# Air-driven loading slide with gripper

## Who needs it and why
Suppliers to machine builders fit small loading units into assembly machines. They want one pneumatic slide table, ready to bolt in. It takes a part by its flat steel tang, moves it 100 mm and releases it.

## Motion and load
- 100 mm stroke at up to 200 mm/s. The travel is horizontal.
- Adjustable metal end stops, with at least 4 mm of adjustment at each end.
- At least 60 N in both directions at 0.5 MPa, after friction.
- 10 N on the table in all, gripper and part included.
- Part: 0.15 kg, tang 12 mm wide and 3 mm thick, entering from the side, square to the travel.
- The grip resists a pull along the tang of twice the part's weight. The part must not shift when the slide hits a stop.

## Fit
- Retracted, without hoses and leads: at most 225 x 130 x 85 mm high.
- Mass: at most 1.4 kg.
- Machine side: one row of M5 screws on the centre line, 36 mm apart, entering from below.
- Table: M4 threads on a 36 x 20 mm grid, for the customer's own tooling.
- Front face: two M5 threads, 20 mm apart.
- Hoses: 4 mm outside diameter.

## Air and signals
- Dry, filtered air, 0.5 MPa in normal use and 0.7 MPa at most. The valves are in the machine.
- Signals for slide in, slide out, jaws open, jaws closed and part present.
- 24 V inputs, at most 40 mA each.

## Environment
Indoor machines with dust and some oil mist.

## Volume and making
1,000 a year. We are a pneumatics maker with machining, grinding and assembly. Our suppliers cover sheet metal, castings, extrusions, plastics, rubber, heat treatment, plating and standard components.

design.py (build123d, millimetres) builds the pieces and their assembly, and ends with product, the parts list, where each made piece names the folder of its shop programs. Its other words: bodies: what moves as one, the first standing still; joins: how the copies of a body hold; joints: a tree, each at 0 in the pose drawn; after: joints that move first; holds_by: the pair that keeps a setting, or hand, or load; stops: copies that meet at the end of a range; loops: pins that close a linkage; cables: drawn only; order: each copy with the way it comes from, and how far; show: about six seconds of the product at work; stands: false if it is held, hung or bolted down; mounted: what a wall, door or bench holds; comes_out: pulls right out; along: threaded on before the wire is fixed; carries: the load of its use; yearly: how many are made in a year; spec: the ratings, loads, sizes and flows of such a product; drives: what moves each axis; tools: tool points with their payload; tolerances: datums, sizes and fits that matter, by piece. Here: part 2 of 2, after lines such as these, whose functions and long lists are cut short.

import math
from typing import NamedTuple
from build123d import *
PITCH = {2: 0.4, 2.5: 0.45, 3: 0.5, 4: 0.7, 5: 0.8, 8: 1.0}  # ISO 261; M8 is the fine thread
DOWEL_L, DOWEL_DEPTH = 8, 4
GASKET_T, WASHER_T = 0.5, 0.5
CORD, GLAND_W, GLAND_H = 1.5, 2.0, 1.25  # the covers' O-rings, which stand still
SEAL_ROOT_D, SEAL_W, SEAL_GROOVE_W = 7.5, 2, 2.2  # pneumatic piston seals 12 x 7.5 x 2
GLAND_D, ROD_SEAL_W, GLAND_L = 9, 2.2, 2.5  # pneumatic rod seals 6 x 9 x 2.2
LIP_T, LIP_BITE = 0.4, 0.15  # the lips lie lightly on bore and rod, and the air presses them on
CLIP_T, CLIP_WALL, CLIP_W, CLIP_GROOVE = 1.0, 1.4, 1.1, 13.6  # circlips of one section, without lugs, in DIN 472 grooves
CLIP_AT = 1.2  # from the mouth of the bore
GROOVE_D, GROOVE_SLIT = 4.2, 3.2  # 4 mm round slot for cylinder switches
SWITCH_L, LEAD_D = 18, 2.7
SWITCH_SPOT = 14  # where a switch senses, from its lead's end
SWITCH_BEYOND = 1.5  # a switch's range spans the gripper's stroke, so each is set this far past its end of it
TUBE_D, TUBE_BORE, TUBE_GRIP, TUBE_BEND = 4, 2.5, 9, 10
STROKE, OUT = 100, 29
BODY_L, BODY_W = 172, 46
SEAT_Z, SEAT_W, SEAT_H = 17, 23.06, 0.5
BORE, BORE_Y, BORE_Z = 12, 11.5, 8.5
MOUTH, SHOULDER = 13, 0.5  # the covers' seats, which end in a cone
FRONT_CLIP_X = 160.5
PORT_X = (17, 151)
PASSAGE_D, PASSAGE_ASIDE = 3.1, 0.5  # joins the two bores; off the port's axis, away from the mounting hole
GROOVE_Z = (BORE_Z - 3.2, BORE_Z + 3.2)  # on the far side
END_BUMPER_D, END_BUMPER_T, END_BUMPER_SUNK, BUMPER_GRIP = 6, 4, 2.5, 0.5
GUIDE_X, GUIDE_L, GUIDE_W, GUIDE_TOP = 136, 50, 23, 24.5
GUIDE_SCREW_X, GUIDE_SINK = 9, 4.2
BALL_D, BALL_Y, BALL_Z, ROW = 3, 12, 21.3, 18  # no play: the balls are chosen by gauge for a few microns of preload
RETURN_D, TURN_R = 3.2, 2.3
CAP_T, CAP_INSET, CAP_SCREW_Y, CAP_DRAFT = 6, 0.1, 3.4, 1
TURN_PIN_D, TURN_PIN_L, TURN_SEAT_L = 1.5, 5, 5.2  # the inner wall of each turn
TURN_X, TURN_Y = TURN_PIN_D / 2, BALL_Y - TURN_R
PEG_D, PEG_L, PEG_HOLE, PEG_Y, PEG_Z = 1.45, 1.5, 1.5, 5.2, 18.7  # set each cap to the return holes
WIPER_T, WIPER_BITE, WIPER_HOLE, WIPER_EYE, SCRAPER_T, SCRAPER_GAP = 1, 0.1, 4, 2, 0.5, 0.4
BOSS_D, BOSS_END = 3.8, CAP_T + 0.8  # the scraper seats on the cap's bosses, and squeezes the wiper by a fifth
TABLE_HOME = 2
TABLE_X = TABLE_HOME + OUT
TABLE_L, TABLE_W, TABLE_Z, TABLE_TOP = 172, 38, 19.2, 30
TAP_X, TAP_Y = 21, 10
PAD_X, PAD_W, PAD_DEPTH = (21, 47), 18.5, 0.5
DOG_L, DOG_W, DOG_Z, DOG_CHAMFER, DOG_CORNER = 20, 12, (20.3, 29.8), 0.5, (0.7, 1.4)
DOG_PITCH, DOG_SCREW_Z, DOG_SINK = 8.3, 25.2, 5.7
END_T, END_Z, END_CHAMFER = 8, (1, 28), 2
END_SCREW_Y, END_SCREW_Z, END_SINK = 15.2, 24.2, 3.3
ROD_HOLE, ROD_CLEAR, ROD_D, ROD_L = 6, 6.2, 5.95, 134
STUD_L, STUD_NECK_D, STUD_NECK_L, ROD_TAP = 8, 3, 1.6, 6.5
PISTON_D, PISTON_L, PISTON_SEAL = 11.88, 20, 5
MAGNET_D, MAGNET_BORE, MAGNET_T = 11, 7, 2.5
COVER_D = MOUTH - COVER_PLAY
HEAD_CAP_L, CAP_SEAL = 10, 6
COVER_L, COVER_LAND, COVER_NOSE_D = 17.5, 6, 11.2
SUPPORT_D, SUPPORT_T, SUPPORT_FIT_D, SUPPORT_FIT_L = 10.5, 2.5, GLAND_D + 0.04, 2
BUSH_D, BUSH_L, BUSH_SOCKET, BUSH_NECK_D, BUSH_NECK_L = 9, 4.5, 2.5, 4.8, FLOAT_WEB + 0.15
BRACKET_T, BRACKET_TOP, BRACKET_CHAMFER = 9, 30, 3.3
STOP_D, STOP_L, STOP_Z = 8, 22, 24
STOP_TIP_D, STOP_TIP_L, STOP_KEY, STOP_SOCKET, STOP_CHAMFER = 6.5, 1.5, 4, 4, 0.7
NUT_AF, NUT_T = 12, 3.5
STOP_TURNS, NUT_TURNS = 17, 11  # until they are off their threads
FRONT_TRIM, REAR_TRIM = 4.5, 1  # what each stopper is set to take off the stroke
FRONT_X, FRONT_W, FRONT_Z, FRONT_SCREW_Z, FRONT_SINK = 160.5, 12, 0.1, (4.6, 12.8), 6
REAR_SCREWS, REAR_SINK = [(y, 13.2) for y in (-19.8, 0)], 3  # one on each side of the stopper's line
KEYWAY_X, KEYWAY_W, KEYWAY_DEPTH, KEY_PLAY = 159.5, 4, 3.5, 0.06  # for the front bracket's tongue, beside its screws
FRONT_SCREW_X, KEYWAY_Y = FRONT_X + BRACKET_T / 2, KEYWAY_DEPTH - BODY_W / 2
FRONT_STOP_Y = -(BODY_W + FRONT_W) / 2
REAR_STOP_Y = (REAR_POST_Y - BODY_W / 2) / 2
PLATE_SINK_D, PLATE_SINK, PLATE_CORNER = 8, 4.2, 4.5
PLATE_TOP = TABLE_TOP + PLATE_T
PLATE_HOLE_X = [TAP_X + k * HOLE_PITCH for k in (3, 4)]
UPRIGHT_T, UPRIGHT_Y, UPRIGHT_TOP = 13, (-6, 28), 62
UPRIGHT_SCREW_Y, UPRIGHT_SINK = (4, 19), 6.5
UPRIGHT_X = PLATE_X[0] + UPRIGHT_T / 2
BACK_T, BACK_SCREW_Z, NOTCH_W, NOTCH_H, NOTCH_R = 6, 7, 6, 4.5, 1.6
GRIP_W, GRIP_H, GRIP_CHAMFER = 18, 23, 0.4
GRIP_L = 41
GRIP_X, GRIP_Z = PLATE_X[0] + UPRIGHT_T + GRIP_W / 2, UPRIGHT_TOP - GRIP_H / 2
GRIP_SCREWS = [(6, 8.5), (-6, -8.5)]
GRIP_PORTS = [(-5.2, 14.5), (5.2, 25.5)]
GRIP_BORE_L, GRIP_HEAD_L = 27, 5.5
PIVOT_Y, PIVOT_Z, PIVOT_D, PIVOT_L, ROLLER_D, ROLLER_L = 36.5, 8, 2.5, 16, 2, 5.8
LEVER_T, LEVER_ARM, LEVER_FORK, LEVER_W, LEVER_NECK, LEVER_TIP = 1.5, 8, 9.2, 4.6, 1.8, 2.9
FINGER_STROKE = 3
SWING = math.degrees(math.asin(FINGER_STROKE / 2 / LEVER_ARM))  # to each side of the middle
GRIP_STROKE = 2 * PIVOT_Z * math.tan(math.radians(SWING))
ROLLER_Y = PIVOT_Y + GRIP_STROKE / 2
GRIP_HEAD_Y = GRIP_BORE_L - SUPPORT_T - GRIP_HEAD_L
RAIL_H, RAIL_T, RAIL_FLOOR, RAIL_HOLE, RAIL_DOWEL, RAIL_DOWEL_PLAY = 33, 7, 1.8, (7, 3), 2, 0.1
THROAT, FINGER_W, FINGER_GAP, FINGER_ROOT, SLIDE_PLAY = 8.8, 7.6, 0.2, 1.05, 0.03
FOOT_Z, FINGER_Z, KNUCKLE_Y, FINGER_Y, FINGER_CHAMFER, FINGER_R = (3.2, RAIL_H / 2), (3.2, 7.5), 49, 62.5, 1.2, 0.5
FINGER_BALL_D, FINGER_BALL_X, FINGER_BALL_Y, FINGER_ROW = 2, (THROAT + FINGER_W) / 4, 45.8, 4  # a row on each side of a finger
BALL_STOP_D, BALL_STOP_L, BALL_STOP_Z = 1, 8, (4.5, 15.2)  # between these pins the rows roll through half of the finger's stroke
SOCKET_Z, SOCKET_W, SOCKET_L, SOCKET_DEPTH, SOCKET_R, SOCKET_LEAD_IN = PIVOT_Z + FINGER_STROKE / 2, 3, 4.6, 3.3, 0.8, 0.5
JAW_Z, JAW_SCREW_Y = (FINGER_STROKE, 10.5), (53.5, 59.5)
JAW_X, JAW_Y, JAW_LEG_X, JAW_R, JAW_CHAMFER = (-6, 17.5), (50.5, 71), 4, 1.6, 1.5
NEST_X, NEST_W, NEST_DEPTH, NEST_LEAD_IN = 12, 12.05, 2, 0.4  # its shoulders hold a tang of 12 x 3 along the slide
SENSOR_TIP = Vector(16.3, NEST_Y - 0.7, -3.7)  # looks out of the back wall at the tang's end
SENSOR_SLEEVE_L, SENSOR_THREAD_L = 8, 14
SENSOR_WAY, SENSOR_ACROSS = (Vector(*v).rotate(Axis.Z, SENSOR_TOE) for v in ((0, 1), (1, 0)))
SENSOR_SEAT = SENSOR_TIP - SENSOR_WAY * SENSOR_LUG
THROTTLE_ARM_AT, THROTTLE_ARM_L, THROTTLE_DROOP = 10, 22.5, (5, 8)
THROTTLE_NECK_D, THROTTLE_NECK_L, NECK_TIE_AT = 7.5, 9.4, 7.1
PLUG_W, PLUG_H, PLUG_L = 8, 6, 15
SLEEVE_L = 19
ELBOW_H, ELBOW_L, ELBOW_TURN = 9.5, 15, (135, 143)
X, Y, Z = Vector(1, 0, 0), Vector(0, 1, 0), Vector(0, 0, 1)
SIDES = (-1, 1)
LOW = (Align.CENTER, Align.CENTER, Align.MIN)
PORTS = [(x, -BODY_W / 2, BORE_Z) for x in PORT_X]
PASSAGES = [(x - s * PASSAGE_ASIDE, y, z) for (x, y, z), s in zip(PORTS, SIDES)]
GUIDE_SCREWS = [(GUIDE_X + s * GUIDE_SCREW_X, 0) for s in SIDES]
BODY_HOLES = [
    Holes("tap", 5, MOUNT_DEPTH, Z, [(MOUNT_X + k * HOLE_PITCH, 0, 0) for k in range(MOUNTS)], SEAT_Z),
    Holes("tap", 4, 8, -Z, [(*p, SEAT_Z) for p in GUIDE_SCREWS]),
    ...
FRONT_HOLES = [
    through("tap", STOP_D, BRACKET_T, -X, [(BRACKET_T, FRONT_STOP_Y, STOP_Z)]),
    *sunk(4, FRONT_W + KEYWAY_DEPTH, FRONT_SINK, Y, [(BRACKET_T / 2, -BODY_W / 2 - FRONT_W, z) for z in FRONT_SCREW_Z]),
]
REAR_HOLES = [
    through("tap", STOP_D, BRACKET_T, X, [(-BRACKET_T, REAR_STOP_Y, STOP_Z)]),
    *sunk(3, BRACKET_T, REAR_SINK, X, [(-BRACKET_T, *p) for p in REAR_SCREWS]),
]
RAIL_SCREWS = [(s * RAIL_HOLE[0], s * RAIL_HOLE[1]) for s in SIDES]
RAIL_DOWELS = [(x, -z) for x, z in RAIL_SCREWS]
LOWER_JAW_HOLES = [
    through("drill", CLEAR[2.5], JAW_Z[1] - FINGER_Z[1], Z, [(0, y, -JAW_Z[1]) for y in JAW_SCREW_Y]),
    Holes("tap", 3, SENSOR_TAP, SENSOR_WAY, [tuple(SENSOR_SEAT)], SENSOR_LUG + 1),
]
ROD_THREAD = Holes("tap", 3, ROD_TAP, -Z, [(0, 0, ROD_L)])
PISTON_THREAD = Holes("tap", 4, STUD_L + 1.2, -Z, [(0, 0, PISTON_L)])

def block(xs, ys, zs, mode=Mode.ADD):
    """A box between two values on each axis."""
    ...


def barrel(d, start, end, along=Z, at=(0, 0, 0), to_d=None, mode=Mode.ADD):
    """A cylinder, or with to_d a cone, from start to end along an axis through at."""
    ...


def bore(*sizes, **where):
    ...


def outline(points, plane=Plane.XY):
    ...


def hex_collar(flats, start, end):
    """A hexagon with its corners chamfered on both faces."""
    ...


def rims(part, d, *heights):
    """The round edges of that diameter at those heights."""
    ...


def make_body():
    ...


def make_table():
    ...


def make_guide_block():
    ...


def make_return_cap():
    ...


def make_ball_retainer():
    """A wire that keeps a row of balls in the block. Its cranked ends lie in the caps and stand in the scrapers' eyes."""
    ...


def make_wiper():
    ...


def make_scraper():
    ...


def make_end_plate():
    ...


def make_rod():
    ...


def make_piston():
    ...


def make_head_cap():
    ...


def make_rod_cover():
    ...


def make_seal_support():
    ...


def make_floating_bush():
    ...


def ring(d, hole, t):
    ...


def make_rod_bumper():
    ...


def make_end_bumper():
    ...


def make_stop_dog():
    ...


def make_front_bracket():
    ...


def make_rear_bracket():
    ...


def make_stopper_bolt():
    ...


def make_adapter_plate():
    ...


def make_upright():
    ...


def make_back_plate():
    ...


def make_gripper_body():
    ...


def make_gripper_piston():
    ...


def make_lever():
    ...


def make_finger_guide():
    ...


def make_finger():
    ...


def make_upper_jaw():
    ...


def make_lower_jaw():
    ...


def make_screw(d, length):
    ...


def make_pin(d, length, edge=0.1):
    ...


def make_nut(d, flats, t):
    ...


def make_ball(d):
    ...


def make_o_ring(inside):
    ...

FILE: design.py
def make_piston_seal():
    """A foot that grips the groove's floor, a web, and a lip toward each side."""
    root, lip, side = SEAL_ROOT_D / 2 - LIP_BITE, BORE / 2 + LIP_BITE, SEAL_W / 2
    half = [(root, side - LIP_T), (lip - 3 * LIP_T, side - LIP_T), (lip - LIP_T, side), (lip, side - LIP_T / 2), (lip - LIP_T, LIP_T / 4)]
    with BuildPart() as seal:
        revolve(outline([*half, *[(r, -z) for r, z in reversed(half)]], Plane.XZ), Axis.Z)
    return seal.part


def make_rod_seal():
    """A U-cup that opens toward the air at +z, with a wiper lip at its heel."""
    rod, wall, side = ROD_D / 2, GLAND_D / 2, ROD_SEAL_W / 2
    inner, outer = rod - LIP_BITE, wall + LIP_BITE
    section = [(rod - LIP_BITE / 3, -side), (wall, -side), (wall, 0), (outer, side), (outer - LIP_T, side), ((rod + wall) / 2, 0),
               (inner + LIP_T, side), (inner, side - LIP_T / 2), (rod + LIP_T / 2, -LIP_T)]
    with BuildPart() as seal:
        revolve(outline(section, Plane.XZ), Axis.Z)
    return seal.part


def make_circlip():
    with BuildPart() as clip:
        with BuildSketch():
            Circle(CLIP_GROOVE / 2)
            Circle(CLIP_GROOVE / 2 - CLIP_WALL, mode=Mode.SUBTRACT)
            Rectangle(MOUTH, 2 * CLIP_WALL, align=(Align.MIN, Align.CENTER), mode=Mode.SUBTRACT)
            with PolarLocations(CLIP_GROOVE / 2, 2, -12, 48):  # a pick lifts it out here
                Circle(CLIP_WALL / 2, mode=Mode.SUBTRACT)
        extrude(amount=CLIP_T)
    return clip.part


def make_switch():
    """Its lead leaves at z = 0; the rib with the clamp screw faces +x."""
    top = GROOVE_D / 2 - 0.1
    with BuildPart() as switch:
        barrel(GROOVE_D - 0.1, 0, SWITCH_L)
        block((0, top + 0.1), (-1.4, 1.4), (0, SWITCH_L))
        bore(2.2, top - 0.2, GROOVE_D, along=X, at=(0, 0, SWITCH_L - 4))
        block((top - 0.7, top), (-0.2, 0.2), (SWITCH_L - 5, SWITCH_L - 3), Mode.SUBTRACT)
    return switch.part


def make_throttle_stem():
    """Stud, needle, lock nut and knob of a speed controller."""
    collars = [hex_collar(8, GASKET_T, 3), hex_collar(8, 16, 19), hex_collar(7, 20, 22)]
    with BuildPart() as stem:
        barrel(5, -3.5, GASKET_T)
        barrel(6.5, 3, 20)
        barrel(3, 22, 23.5)
        barrel(5, 23.5, 28)
        add(collars)
        for z in (14.2, 15.3):
            barrel(9.4, z, z + 0.7)
        with Locations((0, 0, 23.5)), PolarLocations(2.6, 12):
            Cylinder(0.35, 4.5, align=LOW, mode=Mode.SUBTRACT)
        bore(3, 27.4, 28)
        bore(TUBE_BORE, -3.5, THROTTLE_ARM_AT + 2)
        bore(2.4, 0, 4, along=X, at=(0, 0, THROTTLE_ARM_AT))
    return stem.part


def push_in_socket(start, end, height):
    """A one-touch socket for 4 mm tube along x, with its release ring."""
    arm = dict(along=X, at=(0, 0, height))
    barrel(8.4, start, start + 0.6, to_d=9.3, **arm)
    barrel(9.3, start + 0.6, start + 4.5, **arm)
    barrel(9.6, start + 4.5, end - 2.4, **arm)
    barrel(6.5, end - 2.4, end - 1.3, **arm)
    barrel(9.2, end - 1.3, end, **arm)
    bore(TUBE_D, end - TUBE_GRIP, end, **arm)
    bore(2.4, 0, end, **arm)


def make_throttle_body():
    with BuildPart() as body:
        barrel(9.6, 3, 14.2)
        chamfer(rims(body, 9.6, 3, 14.2), 0.5)
        barrel(THROTTLE_NECK_D, 0, THROTTLE_NECK_L, along=X, at=(0, 0, THROTTLE_ARM_AT))
        push_in_socket(THROTTLE_NECK_L, THROTTLE_ARM_L, THROTTLE_ARM_AT)
        bore(6.5, 3, 14.2)
    return body.part


def make_elbow_stud():
    collar = hex_collar(7, GASKET_T, 4.2)
    with BuildPart() as stud:
        barrel(3, -3, GASKET_T)
        add(collar)
        barrel(6.8, 4.2, 5.2)
        barrel(3.6, 5.2, 6.4)
        barrel(4.6, 6.4, 7.4)
        bore(1.4, -3, 7.4)
    return stud.part


def make_elbow_body():
    with BuildPart() as body:
        barrel(7.4, 5.2, ELBOW_H + 3.7)
        fillet(rims(body, 7.4, ELBOW_H + 3.7), 3.2)
        barrel(6.8, 0, 4.5, along=X, at=(0, 0, ELBOW_H))
        push_in_socket(4.5, ELBOW_L, ELBOW_H)
        bore(3.6, 5.2, ELBOW_H + 1.5)
        bore(4.6, 6.4, 7.4)
    return body.part


def make_tube(straight, radius, angle, tail):
    """Air tube from the floor of its socket along x: a straight, a bend toward y, a straight."""
    with BuildPart() as tube:
        with BuildLine() as path:
            first = Line((-TUBE_GRIP, 0), (straight, 0))
            bend = JernArc(first @ 1, first % 1, radius, angle)
            Line(bend @ 1, bend @ 1 + (bend % 1) * tail)
        with BuildSketch(Plane.YZ.offset(-TUBE_GRIP)):
            Circle(TUBE_D / 2)
            Circle(TUBE_BORE / 2, mode=Mode.SUBTRACT)
        sweep(path=path.wire())
    return tube.part


def make_fibre_sensor():
    """It looks out of its sleeve at z = 0."""
    end = SENSOR_SLEEVE_L + SENSOR_THREAD_L
    with BuildPart() as sensor:
        barrel(2, 0, SENSOR_SLEEVE_L)
        barrel(3, SENSOR_SLEEVE_L, end)
        barrel(3, end, end + 2.5, to_d=2.2)
        barrel(2.2, end + 2.5, end + 9.5)
    return sensor.part


def make_plug():
    """Its lead enters at z = 0."""
    with BuildPart() as plug:
        block((-PLUG_W / 2, PLUG_W / 2), (-PLUG_H / 2, PLUG_H / 2), (0, PLUG_L))
        fillet(plug.edges().filter_by(Axis.Z), 0.8)
        block((-1.5, 1.5), (-PLUG_H / 2 - 1.2, 0), (PLUG_L / 2, PLUG_L))  # key and latch
        for x in (-2, 0, 2):
            bore(1, PLUG_L - 4, PLUG_L, at=(x, 0, 0))
    return plug.part


def make_cable_tie(bundle):
    with BuildPart() as tie:
        barrel(bundle + 2, -1.25, 1.25)
        with Locations((bundle / 2 + 2.2, 0, 0)):
            Box(3.8, 4.5, 4.5)
        fillet(tie.edges().filter_by(Axis.X).filter_by(lambda e: abs(e.center().Z) > 2), 0.8)
        block((bundle / 2, bundle / 2 + 5.5), (-0.5, 0.5), (-1.25, 1.25))
        bore(bundle, -1.25, 1.25)
    return tie.part


# ---------------------------------------------------------------- places
def toward(at, way, x_dir=None):
    """Stands a piece at a point with its z along a way."""
    return Plane(at, x_dir=x_dir, z_dir=way).location


ON_TABLE = Location((TABLE_X, 0, 0))
GRIP_AT = Vector(TABLE_X + GRIP_X, UPRIGHT_Y[0], GRIP_Z)
ON_GRIP = Location(GRIP_AT)
GRIP_HALVES = [ON_GRIP, ON_GRIP * Rot(0, 180, 0)]  # upper, lower
GUIDE_ENDS = [Location((GUIDE_X + s * GUIDE_L / 2, 0, 0), (0, 0, 90 - 90 * s)) for s in SIDES]  # rear, front
END_X = TABLE_X + TABLE_L
ROD_X = END_X - BUSH_L + BUSH_SOCKET - ROD_L
PISTON_X = ROD_X - PISTON_L
CAP_AT = CLIP_AT + CLIP_T
COVER_X = FRONT_CLIP_X + CLIP_W - CLIP_T
FRONT_TIP_X = TABLE_HOME + STROKE + PAD_X[1] + DOG_L / 2 - FRONT_TRIM
REAR_TIP_X = TABLE_HOME + REAR_TRIM
ROW_X = [GUIDE_X + (GUIDE_L + 2 * TURN_X) * (0.5 - k / (ROW - 1)) for k in range(ROW)]
RETURN_BALLS = [(x, s * (BALL_Y - 2 * TURN_R), BALL_Z) for x in ROW_X for s in SIDES]
TURN_BALLS = [(GUIDE_X + e * (GUIDE_L / 2 + TURN_X + TURN_R), s * TURN_Y, BALL_Z) for e in SIDES for s in SIDES]
LOAD_BALLS = [(x, s * BALL_Y, BALL_Z) for s in SIDES for x in ROW_X]
FINGER_BALLS = [(s * FINGER_BALL_X, FINGER_BALL_Y, sum(BALL_STOP_Z) / 2 + (k - (FINGER_ROW - 1) / 2) * (FINGER_BALL_D + SLIDE_PLAY)) for s in SIDES for k in range(FINGER_ROW)]
THROTTLES = [toward(p, -Y, -X) * Rot(0, 0, a) for p, a in zip(PORTS, THROTTLE_DROOP)]
THROTTLE_MOUTHS = [t * Location((THROTTLE_ARM_L, 0, THROTTLE_ARM_AT), (90, 0, 0)) for t in THROTTLES]
ELBOWS = [ON_GRIP * Location((*p, GRIP_H / 2), (0, 0, a)) for p, a in zip(GRIP_PORTS, ELBOW_TURN)]
ELBOW_MOUTHS = [e * Pos(ELBOW_L, 0, ELBOW_H) for e in ELBOWS]
GROOVE_Y, LEAD_Z = (BODY_W - GROOVE_D) / 2, LEAD_D / 2 + 0.1
SWITCH_BACK = MAGNET_T / 2 + SWITCH_SPOT  # from a piston's rear face to the lead's end of the switch that senses it
SLIDE_SWITCHES = [(PISTON_X - OUT + at - SWITCH_BACK, GROOVE_Y, z) for at, z in zip((REAR_TRIM, STROKE - FRONT_TRIM), GROOVE_Z)]
GRIP_GROOVES = [GRIP_AT + Z * (s * (GRIP_H - GROOVE_D) / 2) for s in (1, -1)]
GRIP_SWITCHES = [p + Y * (GRIP_HEAD_Y - at - SWITCH_BACK) for p, at in zip(GRIP_GROOVES, (GRIP_STROKE + SWITCH_BEYOND, -SWITCH_BEYOND))]
PLUGS = [(-58, y, PLUG_H / 2) for y in (-52, -43)]
SLEEVES = [(Vector(145.8, -15, 59.6), Vector(-0.54, -0.72, -0.43).normalized()), (Vector(147, -12.5, 41.1), Vector(-0.1, -1, 0).normalized())]
END_TIES = [(Vector(131.5, -30, 49), Vector(-1, 0, -0.5), Vector(-0.3, 0.7, 0.6)), (Vector(144.6, -34.8, 41), Vector(-0.3, -1, 0), Vector(0.5, -0.2, 0.8))]
NECK_TIE = THROTTLES[0] * toward((NECK_TIE_AT, 0, THROTTLE_ARM_AT), X, (0, 1, 2))
BUNDLE_TIE = (Vector(124, -21, 42), Vector(-0.5, 1, 0), Vector(-0.6, -0.3, 0.5))


def in_bores(x, way=X):
    return [toward((x, s * BORE_Y, BORE_Z), way, Z) for s in SIDES]


def in_gripper(y, way=Y):
    return ON_GRIP * toward((0, y, 0), way, X)


if __name__ == "__main__":
    ball, finger_ball, retainer = make_ball(BALL_D), make_ball(FINGER_BALL_D), make_ball_retainer()
    cap, wiper, scraper = make_return_cap(), make_wiper(), make_scraper()
    turn_pin, ball_stop = make_pin(TURN_PIN_D, TURN_PIN_L), make_pin(BALL_STOP_D, BALL_STOP_L)
    rod, piston, bumper, bush = make_rod(), make_piston(), make_rod_bumper(), make_floating_bush()
    head_cap, cover, support, clip = make_head_cap(), make_rod_cover(), make_seal_support(), make_circlip()
    piston_seal, cover_seal, rod_seal = make_piston_seal(), make_o_ring(MOUTH - 2 * GLAND_H), make_rod_seal()
    magnet, washer, sleeve = ring(MAGNET_D, MAGNET_BORE, MAGNET_T), ring(7, 3.2, WASHER_T), ring(4.6, 3.4, SLEEVE_L)
    bolt, lock_nut, lever, finger = make_stopper_bolt(), make_nut(STOP_D, NUT_AF, NUT_T), make_lever(), make_finger()
    stem, throttle, stud, elbow = make_throttle_stem(), make_throttle_body(), make_elbow_stud(), make_elbow_body()
    port_gasket, elbow_gasket = ring(7.8, 5.1, GASKET_T), ring(5.5, 3.1, GASKET_T)
    switch, plug, tie = make_switch(), make_plug(), make_cable_tie(LEAD_D + 0.2)
    m2x10, m25x6, m3x10, m3x12 = make_screw(2, 10), make_screw(2.5, 6), make_screw(3, 10), make_screw(3, 12)
    m4x6, m4x10, m4x12, m4x25 = (make_screw(4, n) for n in (6, 10, 12, 25))
    plate_dowel, rail_dowel, pivot = make_pin(4, DOWEL_L), make_pin(RAIL_DOWEL, DOWEL_L), make_pin(PIVOT_D, PIVOT_L)
    assembly = Compound(children=[
        Location() * make_body(),  # Body-1
        Location((GUIDE_X, 0, SEAT_Z - DOWEL_DEPTH)) * make_pin(3, DOWEL_L),  # Guide dowel-1
        Location((GUIDE_X, 0, 0)) * make_guide_block(),  # Guide block-1
        *[Location((*p, GUIDE_TOP - GUIDE_SINK)) * m4x10 for p in GUIDE_SCREWS],  # Guide screw
        *[Location(p) * ball for p in RETURN_BALLS + TURN_BALLS + LOAD_BALLS],  # Ball
        *[end * cap for end in GUIDE_ENDS],  # Return cap
        *[end * Pos(TURN_X, s * TURN_Y, BALL_Z - TURN_PIN_L / 2) * turn_pin for end in GUIDE_ENDS for s in SIDES],  # Turn pin
        *[Location((GUIDE_X, 0, BALL_Z), (0, 0, 90 - 90 * s)) * retainer for s in SIDES],  # Ball retainer
        *[end * toward((CAP_T, 0, 0), X, Y) * wiper for end in GUIDE_ENDS],  # Wiper
        *[end * toward((BOSS_END, 0, 0), X, Y) * scraper for end in GUIDE_ENDS],  # Scraper
        *[end * toward((BOSS_END + SCRAPER_T, s * CAP_SCREW_Y, BALL_Z), X) * m2x10 for end in GUIDE_ENDS for s in SIDES],  # Cap screw
        *[p * head_cap for p in in_bores(CAP_AT) + [in_gripper(CAP_AT)]],  # Head cap
        *[p * cover for p in in_bores(COVER_X, -X)],  # Rod cover
        *[p * cover_seal for p in in_bores(CAP_AT + CAP_SEAL) + in_bores(COVER_X - COVER_LAND / 2) + [in_gripper(CAP_AT + CAP_SEAL)]],  # Cover seal
        *[p * clip for p in in_bores(CLIP_AT) + in_bores(COVER_X) + [in_gripper(CLIP_AT)]],  # Circlip
        *[p * support for p in in_bores(COVER_X - COVER_L, -X) + [in_gripper(GRIP_BORE_L, -Y)]],  # Seal support
        *[p * rod_seal for p in in_bores(COVER_X - COVER_L + SUPPORT_FIT_L + GLAND_L / 2, -X) + [in_gripper(GRIP_BORE_L + SUPPORT_FIT_L + GLAND_L / 2, -Y)]],  # Rod seal
        toward((BODY_L - END_BUMPER_SUNK, 0, BORE_Z), X) * make_end_bumper(),  # End bumper-1
        *[p * rod for p in in_bores(ROD_X)],  # Piston rod
        *[p * piston for p in in_bores(PISTON_X)],  # Piston
        *[p * piston_seal for p in in_bores(PISTON_X + PISTON_SEAL) + [in_gripper(GRIP_HEAD_Y + GRIP_HEAD_L / 2)]],  # Piston seal
        *[p * magnet for p in (in_bores(PISTON_X, -X)[1], in_gripper(GRIP_HEAD_Y, -Y))],  # Magnet
        *[p * bumper for p in in_bores(ROD_X)],  # Rod bumper
        *[p * bush for p in in_bores(END_X)],  # Floating bush
        *[p * washer for p in in_bores(END_X + BUSH_NECK_L)],  # Rod washer
        *[p * m3x12 for p in in_bores(END_X + BUSH_NECK_L + WASHER_T)],  # Rod screw
        ON_TABLE * make_table(),  # Table-1
        Location((END_X, 0, 0)) * make_end_plate(),  # End plate-1
        *[toward((END_X + END_T - END_SINK, s * END_SCREW_Y, END_SCREW_Z), X) * m3x10 for s in SIDES],  # End plate screw
        ON_TABLE * Pos(PAD_X[1], -TABLE_W / 2, 0) * make_stop_dog(),  # Stop dog-1
        *[ON_TABLE * toward((PAD_X[1] + s * DOG_PITCH / 2, DOG_SINK - DOG_W - TABLE_W / 2, DOG_SCREW_Z), -Y) * m4x10 for s in SIDES],  # Dog screw
        Location((FRONT_X, 0, 0)) * make_front_bracket(),  # Front bracket-1
        *[toward((FRONT_SCREW_X, FRONT_SINK - FRONT_W - BODY_W / 2, z), -Y) * m4x12 for z in FRONT_SCREW_Z],  # Front bracket screw
        Location() * make_rear_bracket(),  # Rear bracket-1
        *[toward((REAR_SINK - BRACKET_T, *p), -X) * m3x12 for p in REAR_SCREWS],  # Rear bracket screw
        toward((FRONT_TIP_X + STOP_L, FRONT_STOP_Y, STOP_Z), -X) * bolt,  # Stopper bolt-1
        toward((REAR_TIP_X - STOP_L, REAR_STOP_Y, STOP_Z), X) * bolt,  # Stopper bolt-2
        toward((FRONT_X + BRACKET_T, FRONT_STOP_Y, STOP_Z), X, Y) * lock_nut,  # Lock nut-1
        toward((-BRACKET_T, REAR_STOP_Y, STOP_Z), -X, Y) * lock_nut,  # Lock nut-2
        *[p * port_gasket for p in THROTTLES],  # Port gasket
        *[p * stem for p in THROTTLES],  # Speed controller stem
        *[p * throttle for p in THROTTLES],  # Speed controller body
        THROTTLE_MOUTHS[0] * make_tube(2, 150, 5, 22.5),  # Extend tube-1
        THROTTLE_MOUTHS[1] * make_tube(1, 80, -5, 6),  # Retract tube-1
        *[ON_TABLE * Pos(x, 0, TABLE_TOP - DOWEL_DEPTH) * plate_dowel for x in PLATE_HOLE_X],  # Plate dowel
        ON_TABLE * make_adapter_plate(),  # Adapter plate-1
        *[ON_TABLE * Pos(x, s * TAP_Y, PLATE_TOP - PLATE_SINK) * m4x6 for x in PLATE_HOLE_X for s in SIDES],  # Plate screw with thread lock
        ON_TABLE * make_upright(),  # Upright-1
        *[ON_TABLE * Pos(UPRIGHT_X, y, UPRIGHT_TOP - UPRIGHT_SINK) * m4x25 for y in UPRIGHT_SCREW_Y],  # Upright screw
        ON_GRIP * make_back_plate(),  # Back plate-1
        *[ON_GRIP * toward((UPRIGHT_X - GRIP_X, -BACK_T, s * BACK_SCREW_Z), -Y) * m4x10 for s in SIDES],  # Back plate screw
        *[ON_GRIP * toward((x, -BACK_T, z), -Y) * m3x12 for x, z in GRIP_SCREWS],  # Gripper screw
        ON_GRIP * make_gripper_body(),  # Gripper body-1
        in_gripper(GRIP_HEAD_Y) * make_gripper_piston(),  # Gripper piston-1
        ON_GRIP * toward((-ROLLER_L / 2, ROLLER_Y, 0), X) * make_pin(ROLLER_D, ROLLER_L, 0.2),  # Needle roller-1
        *[half * toward((SLIDE_PLAY, PIVOT_Y, PIVOT_Z), X, Y) * Rot(0, 0, SWING) * lever for half in GRIP_HALVES],  # Lever
        *[half * toward((-PIVOT_L / 2, PIVOT_Y, PIVOT_Z), X) * pivot for half in GRIP_HALVES],  # Lever pin
        *[ON_GRIP * toward((x, GRIP_L - DOWEL_DEPTH, z), Y) * rail_dowel for x, z in RAIL_DOWELS],  # Finger guide dowel
        ON_GRIP * make_finger_guide(),  # Finger guide-1
        *[ON_GRIP * toward((x, GRIP_L + RAIL_T, z), Y) * m2x10 for x, z in RAIL_SCREWS],  # Finger guide screw
        *[half * finger for half in GRIP_HALVES],  # Finger
        *[half * toward((-BALL_STOP_L / 2, FINGER_BALL_Y, z), X) * ball_stop for half in GRIP_HALVES for z in BALL_STOP_Z],  # Finger spring pin
        *[half * Pos(p) * finger_ball for half in GRIP_HALVES for p in FINGER_BALLS],  # Finger ball
        ON_GRIP * make_upper_jaw(),  # Upper jaw-1
        ON_GRIP * make_lower_jaw(),  # Lower jaw-1
        *[half * Pos(0, y, JAW_Z[1]) * m25x6 for half in GRIP_HALVES for y in JAW_SCREW_Y],  # Jaw screw
        ON_GRIP * toward(SENSOR_TIP, -SENSOR_WAY) * make_fibre_sensor(),  # Fibre sensor-1
        ON_GRIP * toward(SENSOR_SEAT, -SENSOR_WAY, SENSOR_ACROSS) * make_nut(3, 5.5, 2.4),  # Sensor nut-1
        *[p * elbow_gasket for p in ELBOWS],  # Elbow gasket
        *[p * stud for p in ELBOWS],  # Elbow stud
        *[p * elbow for p in ELBOWS],  # Elbow body
        ELBOW_MOUTHS[0] * make_tube(0.2, TUBE_BEND, 56, 6),  # Open tube-1
        ELBOW_MOUTHS[1] * make_tube(0.2, TUBE_BEND, 46, 16.5),  # Close tube-1
        *[toward(p, X, Y) * switch for p in SLIDE_SWITCHES],  # Position sensor
        *[toward(p, Y, s * Z) * switch for p, s in zip(GRIP_SWITCHES, (1, -1))],  # Position sensor
        *[toward(p, -X, Y) * plug for p in PLUGS],  # Sensor plug
        *[toward(*p) * sleeve for p in SLEEVES],  # Marker sleeve
        *[toward(*p) * tie for p in END_TIES],  # Cable tie
        toward(*BUNDLE_TIE) * make_cable_tie(2 * LEAD_D + 0.4),  # Bundle tie-1
        NECK_TIE * make_cable_tie(THROTTLE_NECK_D),  # Neck tie-1
    ])


def copies(piece, *numbers):
    return [f"{piece}-{n}" for n in numbers or (1, 2)]


def put(names, way=None, travel=30, **how):
    step = {"put": [names] if isinstance(names, str) else names, **how}
    return step if way is None else {**step, "from": way, "travel": travel}


def made(folder, material, finish, *holes, threads=()):
    tapped = [{"male": False, "d": h.d, "pitch": PITCH[h.d], "from": p, "to": Vector(p) + h.into * h.depth} for h in holes if h.kind == "tap" for p in h.at]
    return {"folder": folder, "material": material, "finish": finish, **({"threads": [*tapped, *threads]} if tapped or threads else {})}


def bought(name, material, finish, grams, **more):
    return {"bought": name, "material": material, "finish": finish, "grams": grams, **more}


def cap_screw(size, finish="stainless steel"):
    return {"bought": f"ISO4762 {size}", "finish": finish}


def thread(d, start, end, male=True):
    return [{"male": male, "d": d, "pitch": PITCH[d], "from": [0, 0, start], "to": [0, 0, end]}]


def drawing(*features):
    return {"general": "ISO 2768-mK", "features": list(features)}


def size(at, d, band, **more):
    return {"at": at, "d": d, "size": band, **more}


def place(at, within=0.01):
    """A flank of a tongue or of its seat; both flanks are finished from one zero."""
    return {"at": at, "place": within}


def lead(body, *stations):
    """A sensor lead through points, or through pairs of a point and the way that it runs there."""
    points = [Vector(s[0] if isinstance(s, list) else s) for s in stations]
    legs = [(b - a).normalized() for a, b in zip(points, points[1:])]
    ways = [s[1] if isinstance(s, list) else a + b for s, a, b in zip(stations, legs[:1] + legs, legs + legs[-1:])]
    return {"d": LEAD_D, "finish": "#8f897a plastic", "through": [[body, p, way.normalized()] for p, way in zip(points, ways)]}


def sleeved(n):
    """From one of the gripper's sensors through its marker sleeve and its tie."""
    (start, way), (tie_at, tie_way, _) = SLEEVES[n], END_TIES[n]
    return [GRIP_SWITCHES[n], -Y], [GRIP_GROOVES[n] - Y * (BACK_T / 2), -Y], [start, way], [start + way * SLEEVE_L, way], [tie_at, tie_way]


def bundled(side):
    """Through the tie that holds both of the gripper's leads."""
    at, way, head = BUNDLE_TIE
    return [at + head.normalized() * (side * LEAD_D / 2), way]


ALLOY, HARD, FREE, TOUGH = "aluminium 6061-T6", "stainless steel 420", "stainless steel 303", "alloy steel 42CrMo4"
HARD_ANODISED, ANODISED = "#a39d8e anodised aluminium", "#b9b4a8 anodised aluminium"
BLACK, DARK_STEEL, IVORY = "blackened steel", "#7d766b steel", "#cfc8b2 plastic"
THROTTLE = "meter-out speed controller M5 for 4 mm tube"
ELBOW = "one-touch elbow M3 for 4 mm tube"
RETURNS, TURNS = len(RETURN_BALLS), len(TURN_BALLS)
FINGER_ROWS = [copies("Finger ball", *range(k * FINGER_ROW + 1, (k + 1) * FINGER_ROW + 1)) for k in range(4)]
LEVER_TIP_Y = PIVOT_Y + LEVER_ARM * math.cos(math.radians(SWING))
CHAMBERS = [(PORT_X[0], BORE_Y, BORE_Z), (GUIDE_X - GUIDE_L, BORE_Y, BORE_Z + (BORE + ROD_HOLE) / 4),
            GRIP_AT + Y * (CAP_AT + HEAD_CAP_L + 1), GRIP_AT + (GRIP_PORTS[1][0], GRIP_PORTS[1][1], BORE / 5)]
HALVES = (("upper", 1), ("lower", -1))

product = {
    "name": "Pneumatic slide table with loading gripper",
    "yearly": 1000,
    "pieces": {
        "Body": made("body", ALLOY, HARD_ANODISED),
        "Table": made("table", HARD, DARK_STEEL),
        "Guide block": made("guide_block", HARD, "steel"),
        "Return cap": made("return_cap", "acetal (POM)", "black plastic"),
        "Ball retainer": made("ball_retainer", "stainless steel 304", "stainless steel"),
        "Wiper": made("wiper", "rubber NBR", "black rubber"),
        "Scraper": made("scraper", "stainless steel 304", "stainless steel"),
        "End plate": made("end_plate", ALLOY, ANODISED),
        "Piston rod": made("piston_rod", FREE, "stainless steel", ROD_THREAD, threads=thread(4, -STUD_NECK_L, -STUD_L)),
        "Piston": made("piston", ALLOY, "aluminium", PISTON_THREAD),
        "Head cap": made("head_cap", ALLOY, "aluminium"),
        "Rod cover": made("rod_cover", ALLOY, "aluminium"),
        "Seal support": made("seal_support", "brass C360", "brass"),
        "Floating bush": made("floating_bush", FREE, "stainless steel"),
        "Rod bumper": made("rod_bumper", "rubber NBR", "black rubber"),
        "End bumper": made("end_bumper", "rubber NBR", "black rubber"),

        "Stop dog": made("stop_dog", TOUGH, "nickel"),
        "Front bracket": made("front_bracket", TOUGH, "nickel", *FRONT_HOLES),
        "Rear bracket": made("rear_bracket", TOUGH, BLACK, *REAR_HOLES),
        "Stopper bolt": made("stopper_bolt", TOUGH, BLACK, threads=thread(STOP_D, 0, STOP_L - STOP_TIP_L)),
        "Adapter plate": made("adapter_plate", "mild steel S235", "nickel"),
        "Upright": made("upright", ALLOY, ANODISED),
        "Back plate": made("back_plate", "stainless steel 304", "stainless steel"),
        "Gripper body": made("gripper_body", "aluminium 6063-T6", HARD_ANODISED),
        "Gripper piston": made("gripper_piston", FREE, "stainless steel"),
        "Lever": made("lever", HARD, "steel"),
        "Finger guide": made("finger_guide", HARD, DARK_STEEL),
        "Finger": made("finger", HARD, "steel"),
        "Upper jaw": made("upper_jaw", "steel C45", "nickel"),
        "Lower jaw": made("lower_jaw", "steel C45", BLACK, *LOWER_JAW_HOLES),
        "Ball": {"bought": "BALL 3"},
        "Finger ball": {"bought": "BALL 2"},
        "Turn pin": {"bought": "ISO2338 1.5x5"},
        "Finger spring pin": bought("ISO 8750 coiled spring pin 1 x 8", "spring steel", "steel", 0.04),
        "Piston seal": bought("low-friction pneumatic piston lip seal 12 x 7.5 x 2, double-acting", "rubber NBR", "black rubber", 0.12),
        "Cover seal": {"bought": "ORING 10.5x1.5", "material": "rubber NBR"},
        "Rod seal": bought("pneumatic rod lip seal with wiper 6 x 9 x 2.2", "rubber NBR", "black rubber", 0.08),
        "Circlip": bought("constant-section internal circlip without lugs 13 x 1 x 1.4, for a DIN 472 groove", "spring steel", BLACK, 0.4, flexible=True),
        "Magnet": bought("ring magnet 11 x 7 x 2.5, Y30, 0.38 T, magnetised along its axis", "ferrite", "ferrite", 0.7),
        "Guide dowel": {"bought": "ISO2338 3x8"},
        "Plate dowel": {"bought": "ISO2338 4x8"},
        "Finger guide dowel": bought("ISO 8750 coiled spring pin 2 x 8", "spring steel", "steel", 0.15),
        "Lever pin": {"bought": "ISO2338 2.5x16"},
        "Needle roller": bought("DIN 5402 needle roller 2 x 5.8", "bearing steel 100Cr6", "steel", 0.14),
        "Rod washer": {"bought": "ISO7089 M3"},
        "Sensor nut": {"bought": "ISO4032 M3"},
        "Lock nut": bought("thin nut M8x1, 12 across flats", "steel", "steel", 2, threads=thread(STOP_D, 0, NUT_T, False)),
        # The metal stoppers shake the unit: every screw goes in with thread lock.
        "Guide screw": cap_screw("M4x10", BLACK),
        "Cap screw": cap_screw("M2x10"),
        "Rod screw": cap_screw("M3x12"),
        "End plate screw": cap_screw("M3x10"),
        "Dog screw": cap_screw("M4x10", BLACK),
        "Front bracket screw": cap_screw("M4x12", BLACK),
        "Rear bracket screw": {**cap_screw("M3x12", BLACK), "material": "alloy steel class 12.9"},
        "Plate screw with thread lock": cap_screw("M4x6"),
        "Upright screw": cap_screw("M4x25", BLACK),
        "Back plate screw": cap_screw("M4x10"),
        "Gripper screw": cap_screw("M3x12"),
        "Finger guide screw": cap_screw("M2x10"),
        "Jaw screw": cap_screw("M2.5x6"),
        "Port gasket": bought("sealing washer for M5 fittings", "PA6", "black plastic", 0.02),
        "Elbow gasket": bought("sealing washer for M3 fittings", "PA6", "black plastic", 0.01),
        "Sensor plug": bought("keyed 3-pole sensor plug, 32 V 3 A", "PA6", "black plastic", 0.8),
        "Speed controller stem": bought(THROTTLE, "brass", "nickel", 6, threads=thread(5, 0, -3.5)),
        "Speed controller body": bought(THROTTLE, "PBT", IVORY, 2),
        "Elbow stud": bought(ELBOW, "brass", "nickel", 2, threads=thread(3, 0, -3)),
        "Elbow body": bought(ELBOW, "PBT", IVORY, 1.3),
        **{f"{job} tube": bought(f"polyurethane air tube 4 x 2.5, {job.lower()} line", "TPU", "black plastic", 0.3, tube=TUBE_D) for job in ("Extend", "Retract", "Open", "Close")},
        "Position sensor": bought("solid-state cylinder sensor for 4 mm round slot, with clamp screw, two-wire, 24 V 40 mA, on at 2.8 mT", "PBT", IVORY, 1),
        "Fibre sensor": bought("diffuse optical fibre head M3 with 2 mm sleeve", "stainless steel", "steel", 1.1, threads=thread(3, SENSOR_SLEEVE_L, SENSOR_SLEEVE_L + SENSOR_THREAD_L)),
        "Marker sleeve": bought("cable marker sleeve 4.6 x 19", "PVC", "#e4dfcd plastic", 0.2),
        "Cable tie": bought("cable tie 2.5 mm, on one lead", "PA6", "#bdb9ab plastic", 0.15),
        "Bundle tie": bought("cable tie 2.5 mm, on two leads", "PA6", "#bdb9ab plastic", 0.15),
        "Neck tie": bought("cable tie 2.5 mm, on a fitting", "PA6", "#bdb9ab plastic", 0.15),
    },
    "bodies": {
        "frame": ["Body-1"],
        "table": [
            "Table-1", "End plate-1", "Stop dog-1", "Magnet-1", "Adapter plate-1", "Upright-1", "Back plate-1", "Gripper body-1", "Head cap-3",
            "Cover seal-5", "Circlip-5", "Seal support-3", "Rod seal-3", "Finger guide-1", "Open tube-1", "Close tube-1", "Bundle tie-1",
            *copies("Plate screw with thread lock", 1, 2, 3, 4), *copies("Position sensor", 3, 4),
            *[name for piece in ("Piston rod", "Piston", "Piston seal", "Rod bumper", "Floating bush", "Rod washer", "Rod screw", "End plate screw", "Dog screw",
                                 "Plate dowel", "Upright screw", "Back plate screw", "Gripper screw", "Lever pin", "Finger guide dowel", "Finger guide screw",
                                 "Elbow gasket", "Elbow stud", "Elbow body", "Marker sleeve", "Cable tie") for name in copies(piece)]],
        "grip piston": ["Gripper piston-1", "Piston seal-3", "Magnet-2", "Needle roller-1"],
        "upper lever": ["Lever-1"],
        "lower lever": ["Lever-2"],
        "upper finger": ["Finger-1", "Upper jaw-1", *copies("Jaw screw"), *copies("Finger spring pin"), *FINGER_ROWS[0], *FINGER_ROWS[1]],
        "lower finger": ["Finger-2", "Lower jaw-1", *copies("Jaw screw", 3, 4), *copies("Finger spring pin", 3, 4), *FINGER_ROWS[2], *FINGER_ROWS[3], "Fibre sensor-1", "Sensor nut-1"],
        "front stopper": ["Stopper bolt-1"],
        "rear stopper": ["Stopper bolt-2"],
        "front nut": ["Lock nut-1"],
        "rear nut": ["Lock nut-2"],
    },
    "joins": [
        ["Guide dowel-1", "Body-1", "press"], ["End bumper-1", "Body-1", "press"],
        ["Magnet-1", "Piston-2", "glue"], ["Magnet-2", "Gripper piston-1", "glue"],
        ["Seal support-3", "Gripper body-1", "press"], ["Neck tie-1", "Speed controller body-1", "tie"],
        *[[f"Finger spring pin-{n}", f"Finger-{(n + 1) // 2}", "press"] for n in (1, 2, 3, 4)],
        # Each tube is held by its fitting's collet and lip seal, and comes out when the ring is pushed
        ["Extend tube-1", "Speed controller body-1", "press"], ["Retract tube-1", "Speed controller body-2", "press"],
        ["Open tube-1", "Elbow body-1", "press"], ["Close tube-1", "Elbow body-2", "press"],
        *[join for n in (1, 2) for join in (
            [f"Piston-{n}", f"Piston rod-{n}", "glue"],  # screwed together with thread lock
            [f"Seal support-{n}", f"Rod cover-{n}", "press"], [f"Rod bumper-{n}", f"Piston rod-{n}", "press"], [f"Plate dowel-{n}", "Table-1", "press"],
            [f"Lever pin-{n}", "Gripper body-1", "press"], [f"Finger guide dowel-{n}", "Gripper body-1", "press"],
            # Each sensor wedges itself in its groove with its own set screw
            [f"Position sensor-{n}", "Body-1", "clamp"], [f"Position sensor-{n + 2}", "Gripper body-1", "clamp"])],
    ],
    "joints": [
        {"name": "slide", "type": "slide", "on": "frame", "moves": "table", "at": [GUIDE_X, 0, BALL_Z], "axis": X, "range": [-OUT, STROKE - OUT],
         "after": {"front stopper": 360 * FRONT_TRIM, "rear stopper": 360 * REAR_TRIM}},
        {"name": "grip", "type": "slide", "on": "table", "moves": "grip piston", "at": GRIP_AT + Y * GRIP_HEAD_Y, "axis": -Y, "range": [0, GRIP_STROKE]},
        *[{"name": f"{half} lever", "type": "hinge", "on": "table", "moves": f"{half} lever", "at": GRIP_AT + (0, PIVOT_Y, s * PIVOT_Z), "axis": -s * X,
           "range": [0, 2 * SWING]} for half, s in HALVES],
        *[{"name": f"{half} finger", "type": "slide", "on": "table", "moves": f"{half} finger", "at": GRIP_AT + (0, LEVER_TIP_Y, s * SOCKET_Z), "axis": -s * Z,
           "range": [0, FINGER_STROKE]} for half, s in HALVES],
        *[joint for n, end, at, way in ((1, "front", [FRONT_X, FRONT_STOP_Y, STOP_Z], X), (2, "rear", [0, REAR_STOP_Y, STOP_Z], -X)) for joint in (
            {"name": f"{end} stopper", "type": "screw", "on": "frame", "moves": f"{end} stopper", "at": at, "axis": way, "pitch": PITCH[STOP_D], "range": [0, 360 * STOP_TURNS], "comes_out": True,
             "after": {f"{end} nut": 90}, "holds_by": [f"Lock nut-{n}", f"{end.capitalize()} bracket-1"]},
            {"name": f"{end} nut", "type": "screw", "on": f"{end} stopper", "moves": f"{end} nut", "at": at, "axis": way, "pitch": PITCH[STOP_D], "range": [0, 360 * NUT_TURNS], "comes_out": True})],
    ],
    "loops": [loop for half, s in HALVES for loop in (
        {"type": "slot", "between": [f"{half} lever", "grip piston"], "at": GRIP_AT + Y * ROLLER_Y, "axis": X, "along": Vector(0, GRIP_STROKE / 2, -s * PIVOT_Z).normalized()},
        {"type": "slot", "between": [f"{half} finger", f"{half} lever"], "at": GRIP_AT + (0, LEVER_TIP_Y, s * SOCKET_Z), "axis": X, "along": Y})],
    # The slide's stops are given with both stoppers backed off to the full stroke; as set, it travels less by their trims.
    "stops": [
        {"joint": "slide", "at": -OUT, "between": ["Table-1", "Stopper bolt-2"]},
        {"joint": "slide", "at": STROKE - OUT, "between": ["Stop dog-1", "Stopper bolt-1"]},
        {"joint": "grip", "at": 0, "between": ["Gripper piston-1", "Seal support-3"]},
        {"joint": "grip", "at": GRIP_STROKE, "between": ["Upper jaw-1", "Lower jaw-1"]},
    ],
    # Rated: on the rod side at 0.5 MPa. Peak: on the full bore at 0.7 MPa.
    "drives": [
        {"joint": "slide", "by": ["Body-1", "Piston-1"], "rated": 85, "peak": 158, "speed": 200},
        {"joint": "grip", "by": ["Gripper body-1", "Gripper piston-1"], "rated": 42, "peak": 79, "speed": 50},
    ],
    "tools": [{"on": "Lower jaw-1", "at": GRIP_AT + (NEST_X, (FINGER_Y + JAW_Y[1]) / 2, -JAW_Z[0] - NEST_DEPTH), "payload_kg": 0.15}],
    # Air: 0.15 to 0.7 MPa from two 5/2 valves of the machine; extend and retract tubes to the slide, open and close tubes to the gripper.
    # 24 V from the machine's controller, 40 mA at most for each two-core sensor lead, each to an input of its own:
    # lead 1 slide in (Position sensor-1), lead 2 slide out (-2), lead 3 jaws closed (-3), lead 4 jaws open (-4).
    # Leads 1 and 2 end in plugs; leads 3 and 4 ride on the table and have free ends for the machine's cable chain.
    # The fibre head carries only light, to the amplifier that comes in the box and is fitted in the machine.
    # Its 24 V, 40 mA output gives part present. There is no motor, brake or board.
    # Leads 1 and 2 pass under the rear bracket, so that the body lies flat
    "cables": [
        lead("frame", [SLIDE_SWITCHES[0], -X], [(0, GROOVE_Y, GROOVE_Z[0]), -X], [(-6, 12, LEAD_Z), -Y],
             *[(*p, LEAD_Z) for p in ((-5, -16), (0, -26.5), (5.5, -35), (0, -43), (-9, -48.5), (-22, -51), (-42, -51))], [PLUGS[0], -X]),
        lead("frame", [SLIDE_SWITCHES[1], -X], [(0, GROOVE_Y, GROOVE_Z[1]), -X], (-8.5, 17, 6), [(-9, 6, LEAD_Z), -Y],
             *[(*p, LEAD_Z) for p in ((-8, -17), (-2.5, -28), (2.5, -35), (-2, -41), (-10, -45.7), (-22, -48), (-43, -46.5))], [PLUGS[1], -X]),
        lead("table", *sleeved(0), bundled(-1), (117, -10, 38), (105, -1.5, 40), (91, 9, 41), (77, 12.5, 40), (59, 11, 38), (42, 6.5, 34), (31, 2.5, 31.5)),
        lead("table", *sleeved(1), (138.5, -39, 41), (132, -34.5, 41), bundled(1), (117.5, -4, 42), (112.5, 6.5, 38), (105.5, 19, 34), (97.5, 23, 28), (88, 27, 19)),
    ],
    "order": [
        put("Body-1"), put("Guide dowel-1", Z), put("Guide block-1", Z), put(copies("Guide screw"), Z),
        *[put(copies("Ball", n, n + 1), -X, 60) for n in range(1, RETURNS, 2)],
        # Grease holds the balls in the block's raceways until the retainers are on.
        *[put(copies("Ball", *range(first + odd, first + ROW, 2)), way) for first, way in ((RETURNS + TURNS + 1, -Y), (RETURNS + TURNS + ROW + 1, Y)) for odd in (0, 1)],
        *[step for n, way in ((1, -X), (2, X)) for step in (
            {"group": f"return cap {n}", "steps": [put(f"Return cap-{n}"), put(copies("Ball", RETURNS + 2 * n - 1, RETURNS + 2 * n), -way),
                                                   put(copies("Turn pin", 2 * n - 1, 2 * n), -way)]},
            put(f"@return cap {n}", way))],
        put("Ball retainer-1", -Y), put("Ball retainer-2", Y),
        *[step for n, way in ((1, -X), (2, X)) for step in (put(f"Wiper-{n}", way), put(f"Scraper-{n}", way), put(copies("Cap screw", 2 * n - 1, 2 * n), way))],
        put("Table-1", X, 150),
        *[step for n in (1, 2) for step in (
            {"group": f"piston {n}", "steps": [put(f"Piston-{n}"), put(f"Piston seal-{n}", -X), *([put("Magnet-1", -X)] if n == 2 else []),
                                               put(f"Piston rod-{n}", X), put(f"Rod bumper-{n}", X, 140)]},
            put(f"@piston {n}", X, 170),
            {"group": f"rod cover {n}", "steps": [put(f"Rod cover-{n}"), put(f"Cover seal-{n + 2}", X), put(f"Rod seal-{n}", -X), put(f"Seal support-{n}", -X)]},
            put(f"@rod cover {n}", X, 70), put(f"Circlip-{n + 2}", X, 50),
            {"group": f"head cap {n}", "steps": [put(f"Head cap-{n}"), put(f"Cover seal-{n}", -X)]},
            put(f"@head cap {n}", -X), put(f"Circlip-{n}", -X))],
        put("End bumper-1", X, 40), put(copies("Floating bush"), X), put("End plate-1", X), put(copies("End plate screw"), X),
        put(copies("Rod washer"), X), put(copies("Rod screw"), X),
        put("Stop dog-1", -Y), put(copies("Dog screw"), -Y), put(copies("Position sensor"), -X, 130),
        put("Front bracket-1", -Y), put(copies("Front bracket screw"), -Y), put("Stopper bolt-1", X), put("Lock nut-1", X),
        put("Rear bracket-1", -X), put(copies("Rear bracket screw"), -X), put("Stopper bolt-2", -X), put("Lock nut-2", -X),
        put(copies("Port gasket"), -Y), *[put([f"Speed controller stem-{n}", f"Speed controller body-{n}"], -Y) for n in (1, 2)],
        put(copies("Plate dowel"), Z), put("Adapter plate-1", Z), put(copies("Plate screw with thread lock", 1, 2, 3, 4), Z), put("Upright-1", Z), put(copies("Upright screw"), Z, 40),
        {"group": "grip piston", "steps": [put("Gripper piston-1"), put("Piston seal-3", -Y), put("Magnet-2", -Y), put("Needle roller-1", X)]},
        *[{"group": f"finger {n}", "steps": [put(f"Finger-{n}"), put(copies("Finger spring pin", 2 * n - 1, 2 * n), X),
                                             *[put(row[odd::2], s * way) for row, s in zip(FINGER_ROWS[2 * n - 2:], SIDES) for odd in (0, 1)]]} for n, way in ((1, X), (2, -X))],
        # Pushed in flush with the guide's ends, the fingers stay there by the balls' preload, and their sockets face the open levers.
        {"group": "fingers", "steps": [put("Finger guide-1"), put("@finger 1", Z), put("@finger 2", -Z)]},
        {"group": "gripper cap", "steps": [put("Head cap-3"), put("Cover seal-5", Y)]},
        {"group": "gripper", "steps": [
            put("Gripper body-1"), put("Rod seal-3", -Y, 40), put("Seal support-3", -Y, 40), put("@grip piston", -Y, 45), put("@gripper cap", -Y), put("Circlip-5", -Y),
            *[put(f"Lever-{n}", Vector(0, -GRIP_STROKE / 2, s * PIVOT_Z).normalized()) for n, s in ((1, 1), (2, -1))],
            put(copies("Lever pin"), X), put(copies("Finger guide dowel"), Y), put("@fingers", Y), put(copies("Finger guide screw"), Y),
            put("Upper jaw-1", Z), put(copies("Jaw screw"), Z), put("Lower jaw-1", -Z), put(copies("Jaw screw", 3, 4), -Z),
            put("Fibre sensor-1", -SENSOR_WAY), put("Sensor nut-1", -SENSOR_WAY), put("Back plate-1", -Y), put(copies("Gripper screw"), -Y), put(copies("Position sensor", 3, 4), -Y)]},
        # The lower sensor is set now: its screw will face the adapter plate.
        put("@gripper", Z, 40), put(copies("Back plate screw"), -Y),
        put(copies("Elbow gasket"), Z), *[put([f"Elbow stud-{n}", f"Elbow body-{n}"], Z) for n in (1, 2)],
        *[put(f"{job} tube-1", mouth.x_axis.direction, 12) for job, mouth in zip(("Extend", "Retract", "Open", "Close"), THROTTLE_MOUTHS + ELBOW_MOUTHS)],
        # Sleeves, ties and plugs sit on the leads, which hold them
        *[put(f"Marker sleeve-{n}", way) for n, (_, way) in enumerate(SLEEVES, 1)],
        put([*copies("Cable tie"), "Bundle tie-1", "Neck tie-1"], in_place="tied"), put(copies("Sensor plug"), Z),
    ],
    "show": [
        {"move": {"slide": REAR_TRIM - OUT}, "seconds": 0.8},
        {"move": {"grip": GRIP_STROKE}, "seconds": 0.7},
        {"move": {"slide": STROKE - OUT - FRONT_TRIM}, "seconds": 1.8},
        {"move": {"grip": 0}, "seconds": 0.7},
        {"move": {"slide": 0}, "seconds": 1.5},
    ],
    "tolerances": {
        "Body": drawing(
            *[fit for s in SIDES for fit in (
                size((BODY_L / 2, s * BORE_Y, BORE_Z), BORE, "H8", ra=0.8),
                *[size((x, s * BORE_Y, BORE_Z), MOUTH, "H8", ra=0.8) for x in (CAP_AT + CAP_SEAL, COVER_X - COVER_LAND / 2)],
                *[size((x + CLIP_W / 2, s * BORE_Y, BORE_Z), CLIP_GROOVE, "H11") for x in (CLIP_AT, FRONT_CLIP_X)],
                place((GUIDE_X, s * SEAT_W / 2, SEAT_Z + SEAT_H / 2), 0.02), place((KEYWAY_X + s * KEYWAY_W / 2, KEYWAY_Y - 1, BORE_Z), 0.02))],
            *[size((x, 0, z), PASSAGE_D, "H12", position=0.3) for x, _, z in PASSAGES],
            *[size((x, 0, SEAT_Z - 1), BODY_HOLES[0].pilot[0], "H12", position=0.3) for x, _, _ in BODY_HOLES[0].at]),
        "Gripper body": drawing(
            size((0, GRIP_HEAD_Y, 0), BORE, "H8", ra=0.8), size((0, CAP_AT + CAP_SEAL, 0), MOUTH, "H8", ra=0.8),
            size((0, CLIP_AT + CLIP_W / 2, 0), CLIP_GROOVE, "H11"), size((0, GRIP_BORE_L + 1, 0), GLAND_D, "H7", ra=0.8)),
        "Head cap": drawing(size((0, 0, 1), COVER_D, "h8")),
        "Rod cover": drawing(size((0, 0, 1), COVER_D, "h8"), size((0, 0, COVER_L - 1), GLAND_D, "H7", ra=0.8)),
        "Seal support": drawing(size((0, 0, -1), SUPPORT_FIT_D, "h7"), size((0, 0, 0), ROD_HOLE, "H7")),
        "Piston": drawing(size((0, 0, 1), PISTON_D, "h8"), size((0, 0, PISTON_SEAL), SEAL_ROOT_D, "h9")),
        "Gripper piston": drawing(size((0, 0, 1), PISTON_D, "h8"), size((0, 0, GRIP_HEAD_L / 2), SEAL_ROOT_D, "h9"), size((0, 0, 2 * GRIP_HEAD_L), ROD_D, "h8", ra=0.4)),
        "Guide block": drawing(
            *[place((0, s * GUIDE_W / 2, SEAT_Z + 1), 0.005) for s in SIDES],
            *[size((e * (GUIDE_L / 2 - 1), s * PEG_Y, PEG_Z), PEG_HOLE, "H12") for e in SIDES for s in SIDES]),
        "Return cap": drawing(*[size((-PEG_L / 2, s * PEG_Y, PEG_Z), PEG_D, "h12") for s in SIDES]),
        "Table": drawing(*[place((x + s * PAD_W / 2, (PAD_DEPTH - TABLE_W) / 2, DOG_SCREW_Z), 0.02) for x in PAD_X for s in SIDES]),
        "Stop dog": drawing(*[place((s * (PAD_W / 2 - SLIDE_PLAY), 0, DOG_SCREW_Z)) for s in SIDES]),
        "Front bracket": drawing(*[place((KEYWAY_X - FRONT_X + s * (KEYWAY_W - KEY_PLAY) / 2, KEYWAY_Y - 1, BORE_Z)) for s in SIDES]),
        "Lower jaw": drawing(*[place((NEST_X + s * NEST_W / 2, JAW_Y[1] - 1, -JAW_Z[0] - NEST_DEPTH / 2)) for s in SIDES]),
    },
    "stands": False,
    "mounted": ["Body-1"],
    "carries": [{"on": ["Adapter plate-1"], "newtons": 10}],
    # Mass is an estimate: about 745 g for the bare slide, the rest for stoppers, fittings, plates and gripper.
    "spec": {
        "grams": 1210,
        "volts": 24,
        "mates": [["Body-1", "M5"], ["Table-1", "M4"], ["End plate-1", "M5"]],
        # The stoppers take an estimated blow of table, tooling and payload at full speed.
        "loads": [{"on": "Stopper bolt-1", "newtons": 1000, "way": X, "at": [FRONT_TIP_X, FRONT_STOP_Y, STOP_Z]},
                  {"on": "Stopper bolt-2", "newtons": 800, "way": -X, "at": [REAR_TIP_X, REAR_STOP_Y, STOP_Z]},
                  {"in": "Body-1", "bar": 7}, {"in": "Gripper body-1", "bar": 7}, {"joint": "slide", "newtons": 158}],
        # At 0.5 MPa, less the seals' drag: the slide pushing on both full bores, the gripper closing on its rod side.
        # The fingers roll on balls, so their force reaches the jaws.
        "work": [{"drive": "slide", "by": "fluid", "out": "slide", "travel": STROKE, "newtons": 95, "rated": 113},
                 {"drive": "grip", "by": "fluid", "out": "upper finger", "travel": FINGER_STROKE, "newtons": 16, "rated": 42}],
        "flows": [{"of": "air", "bar": 7, "in": (mouth * Pos(-1, 0, 0)).position, "out": room, "bore": 1}
                  for mouth, room in zip(THROTTLE_MOUTHS + ELBOW_MOUTHS, CHAMBERS)],
    },
}
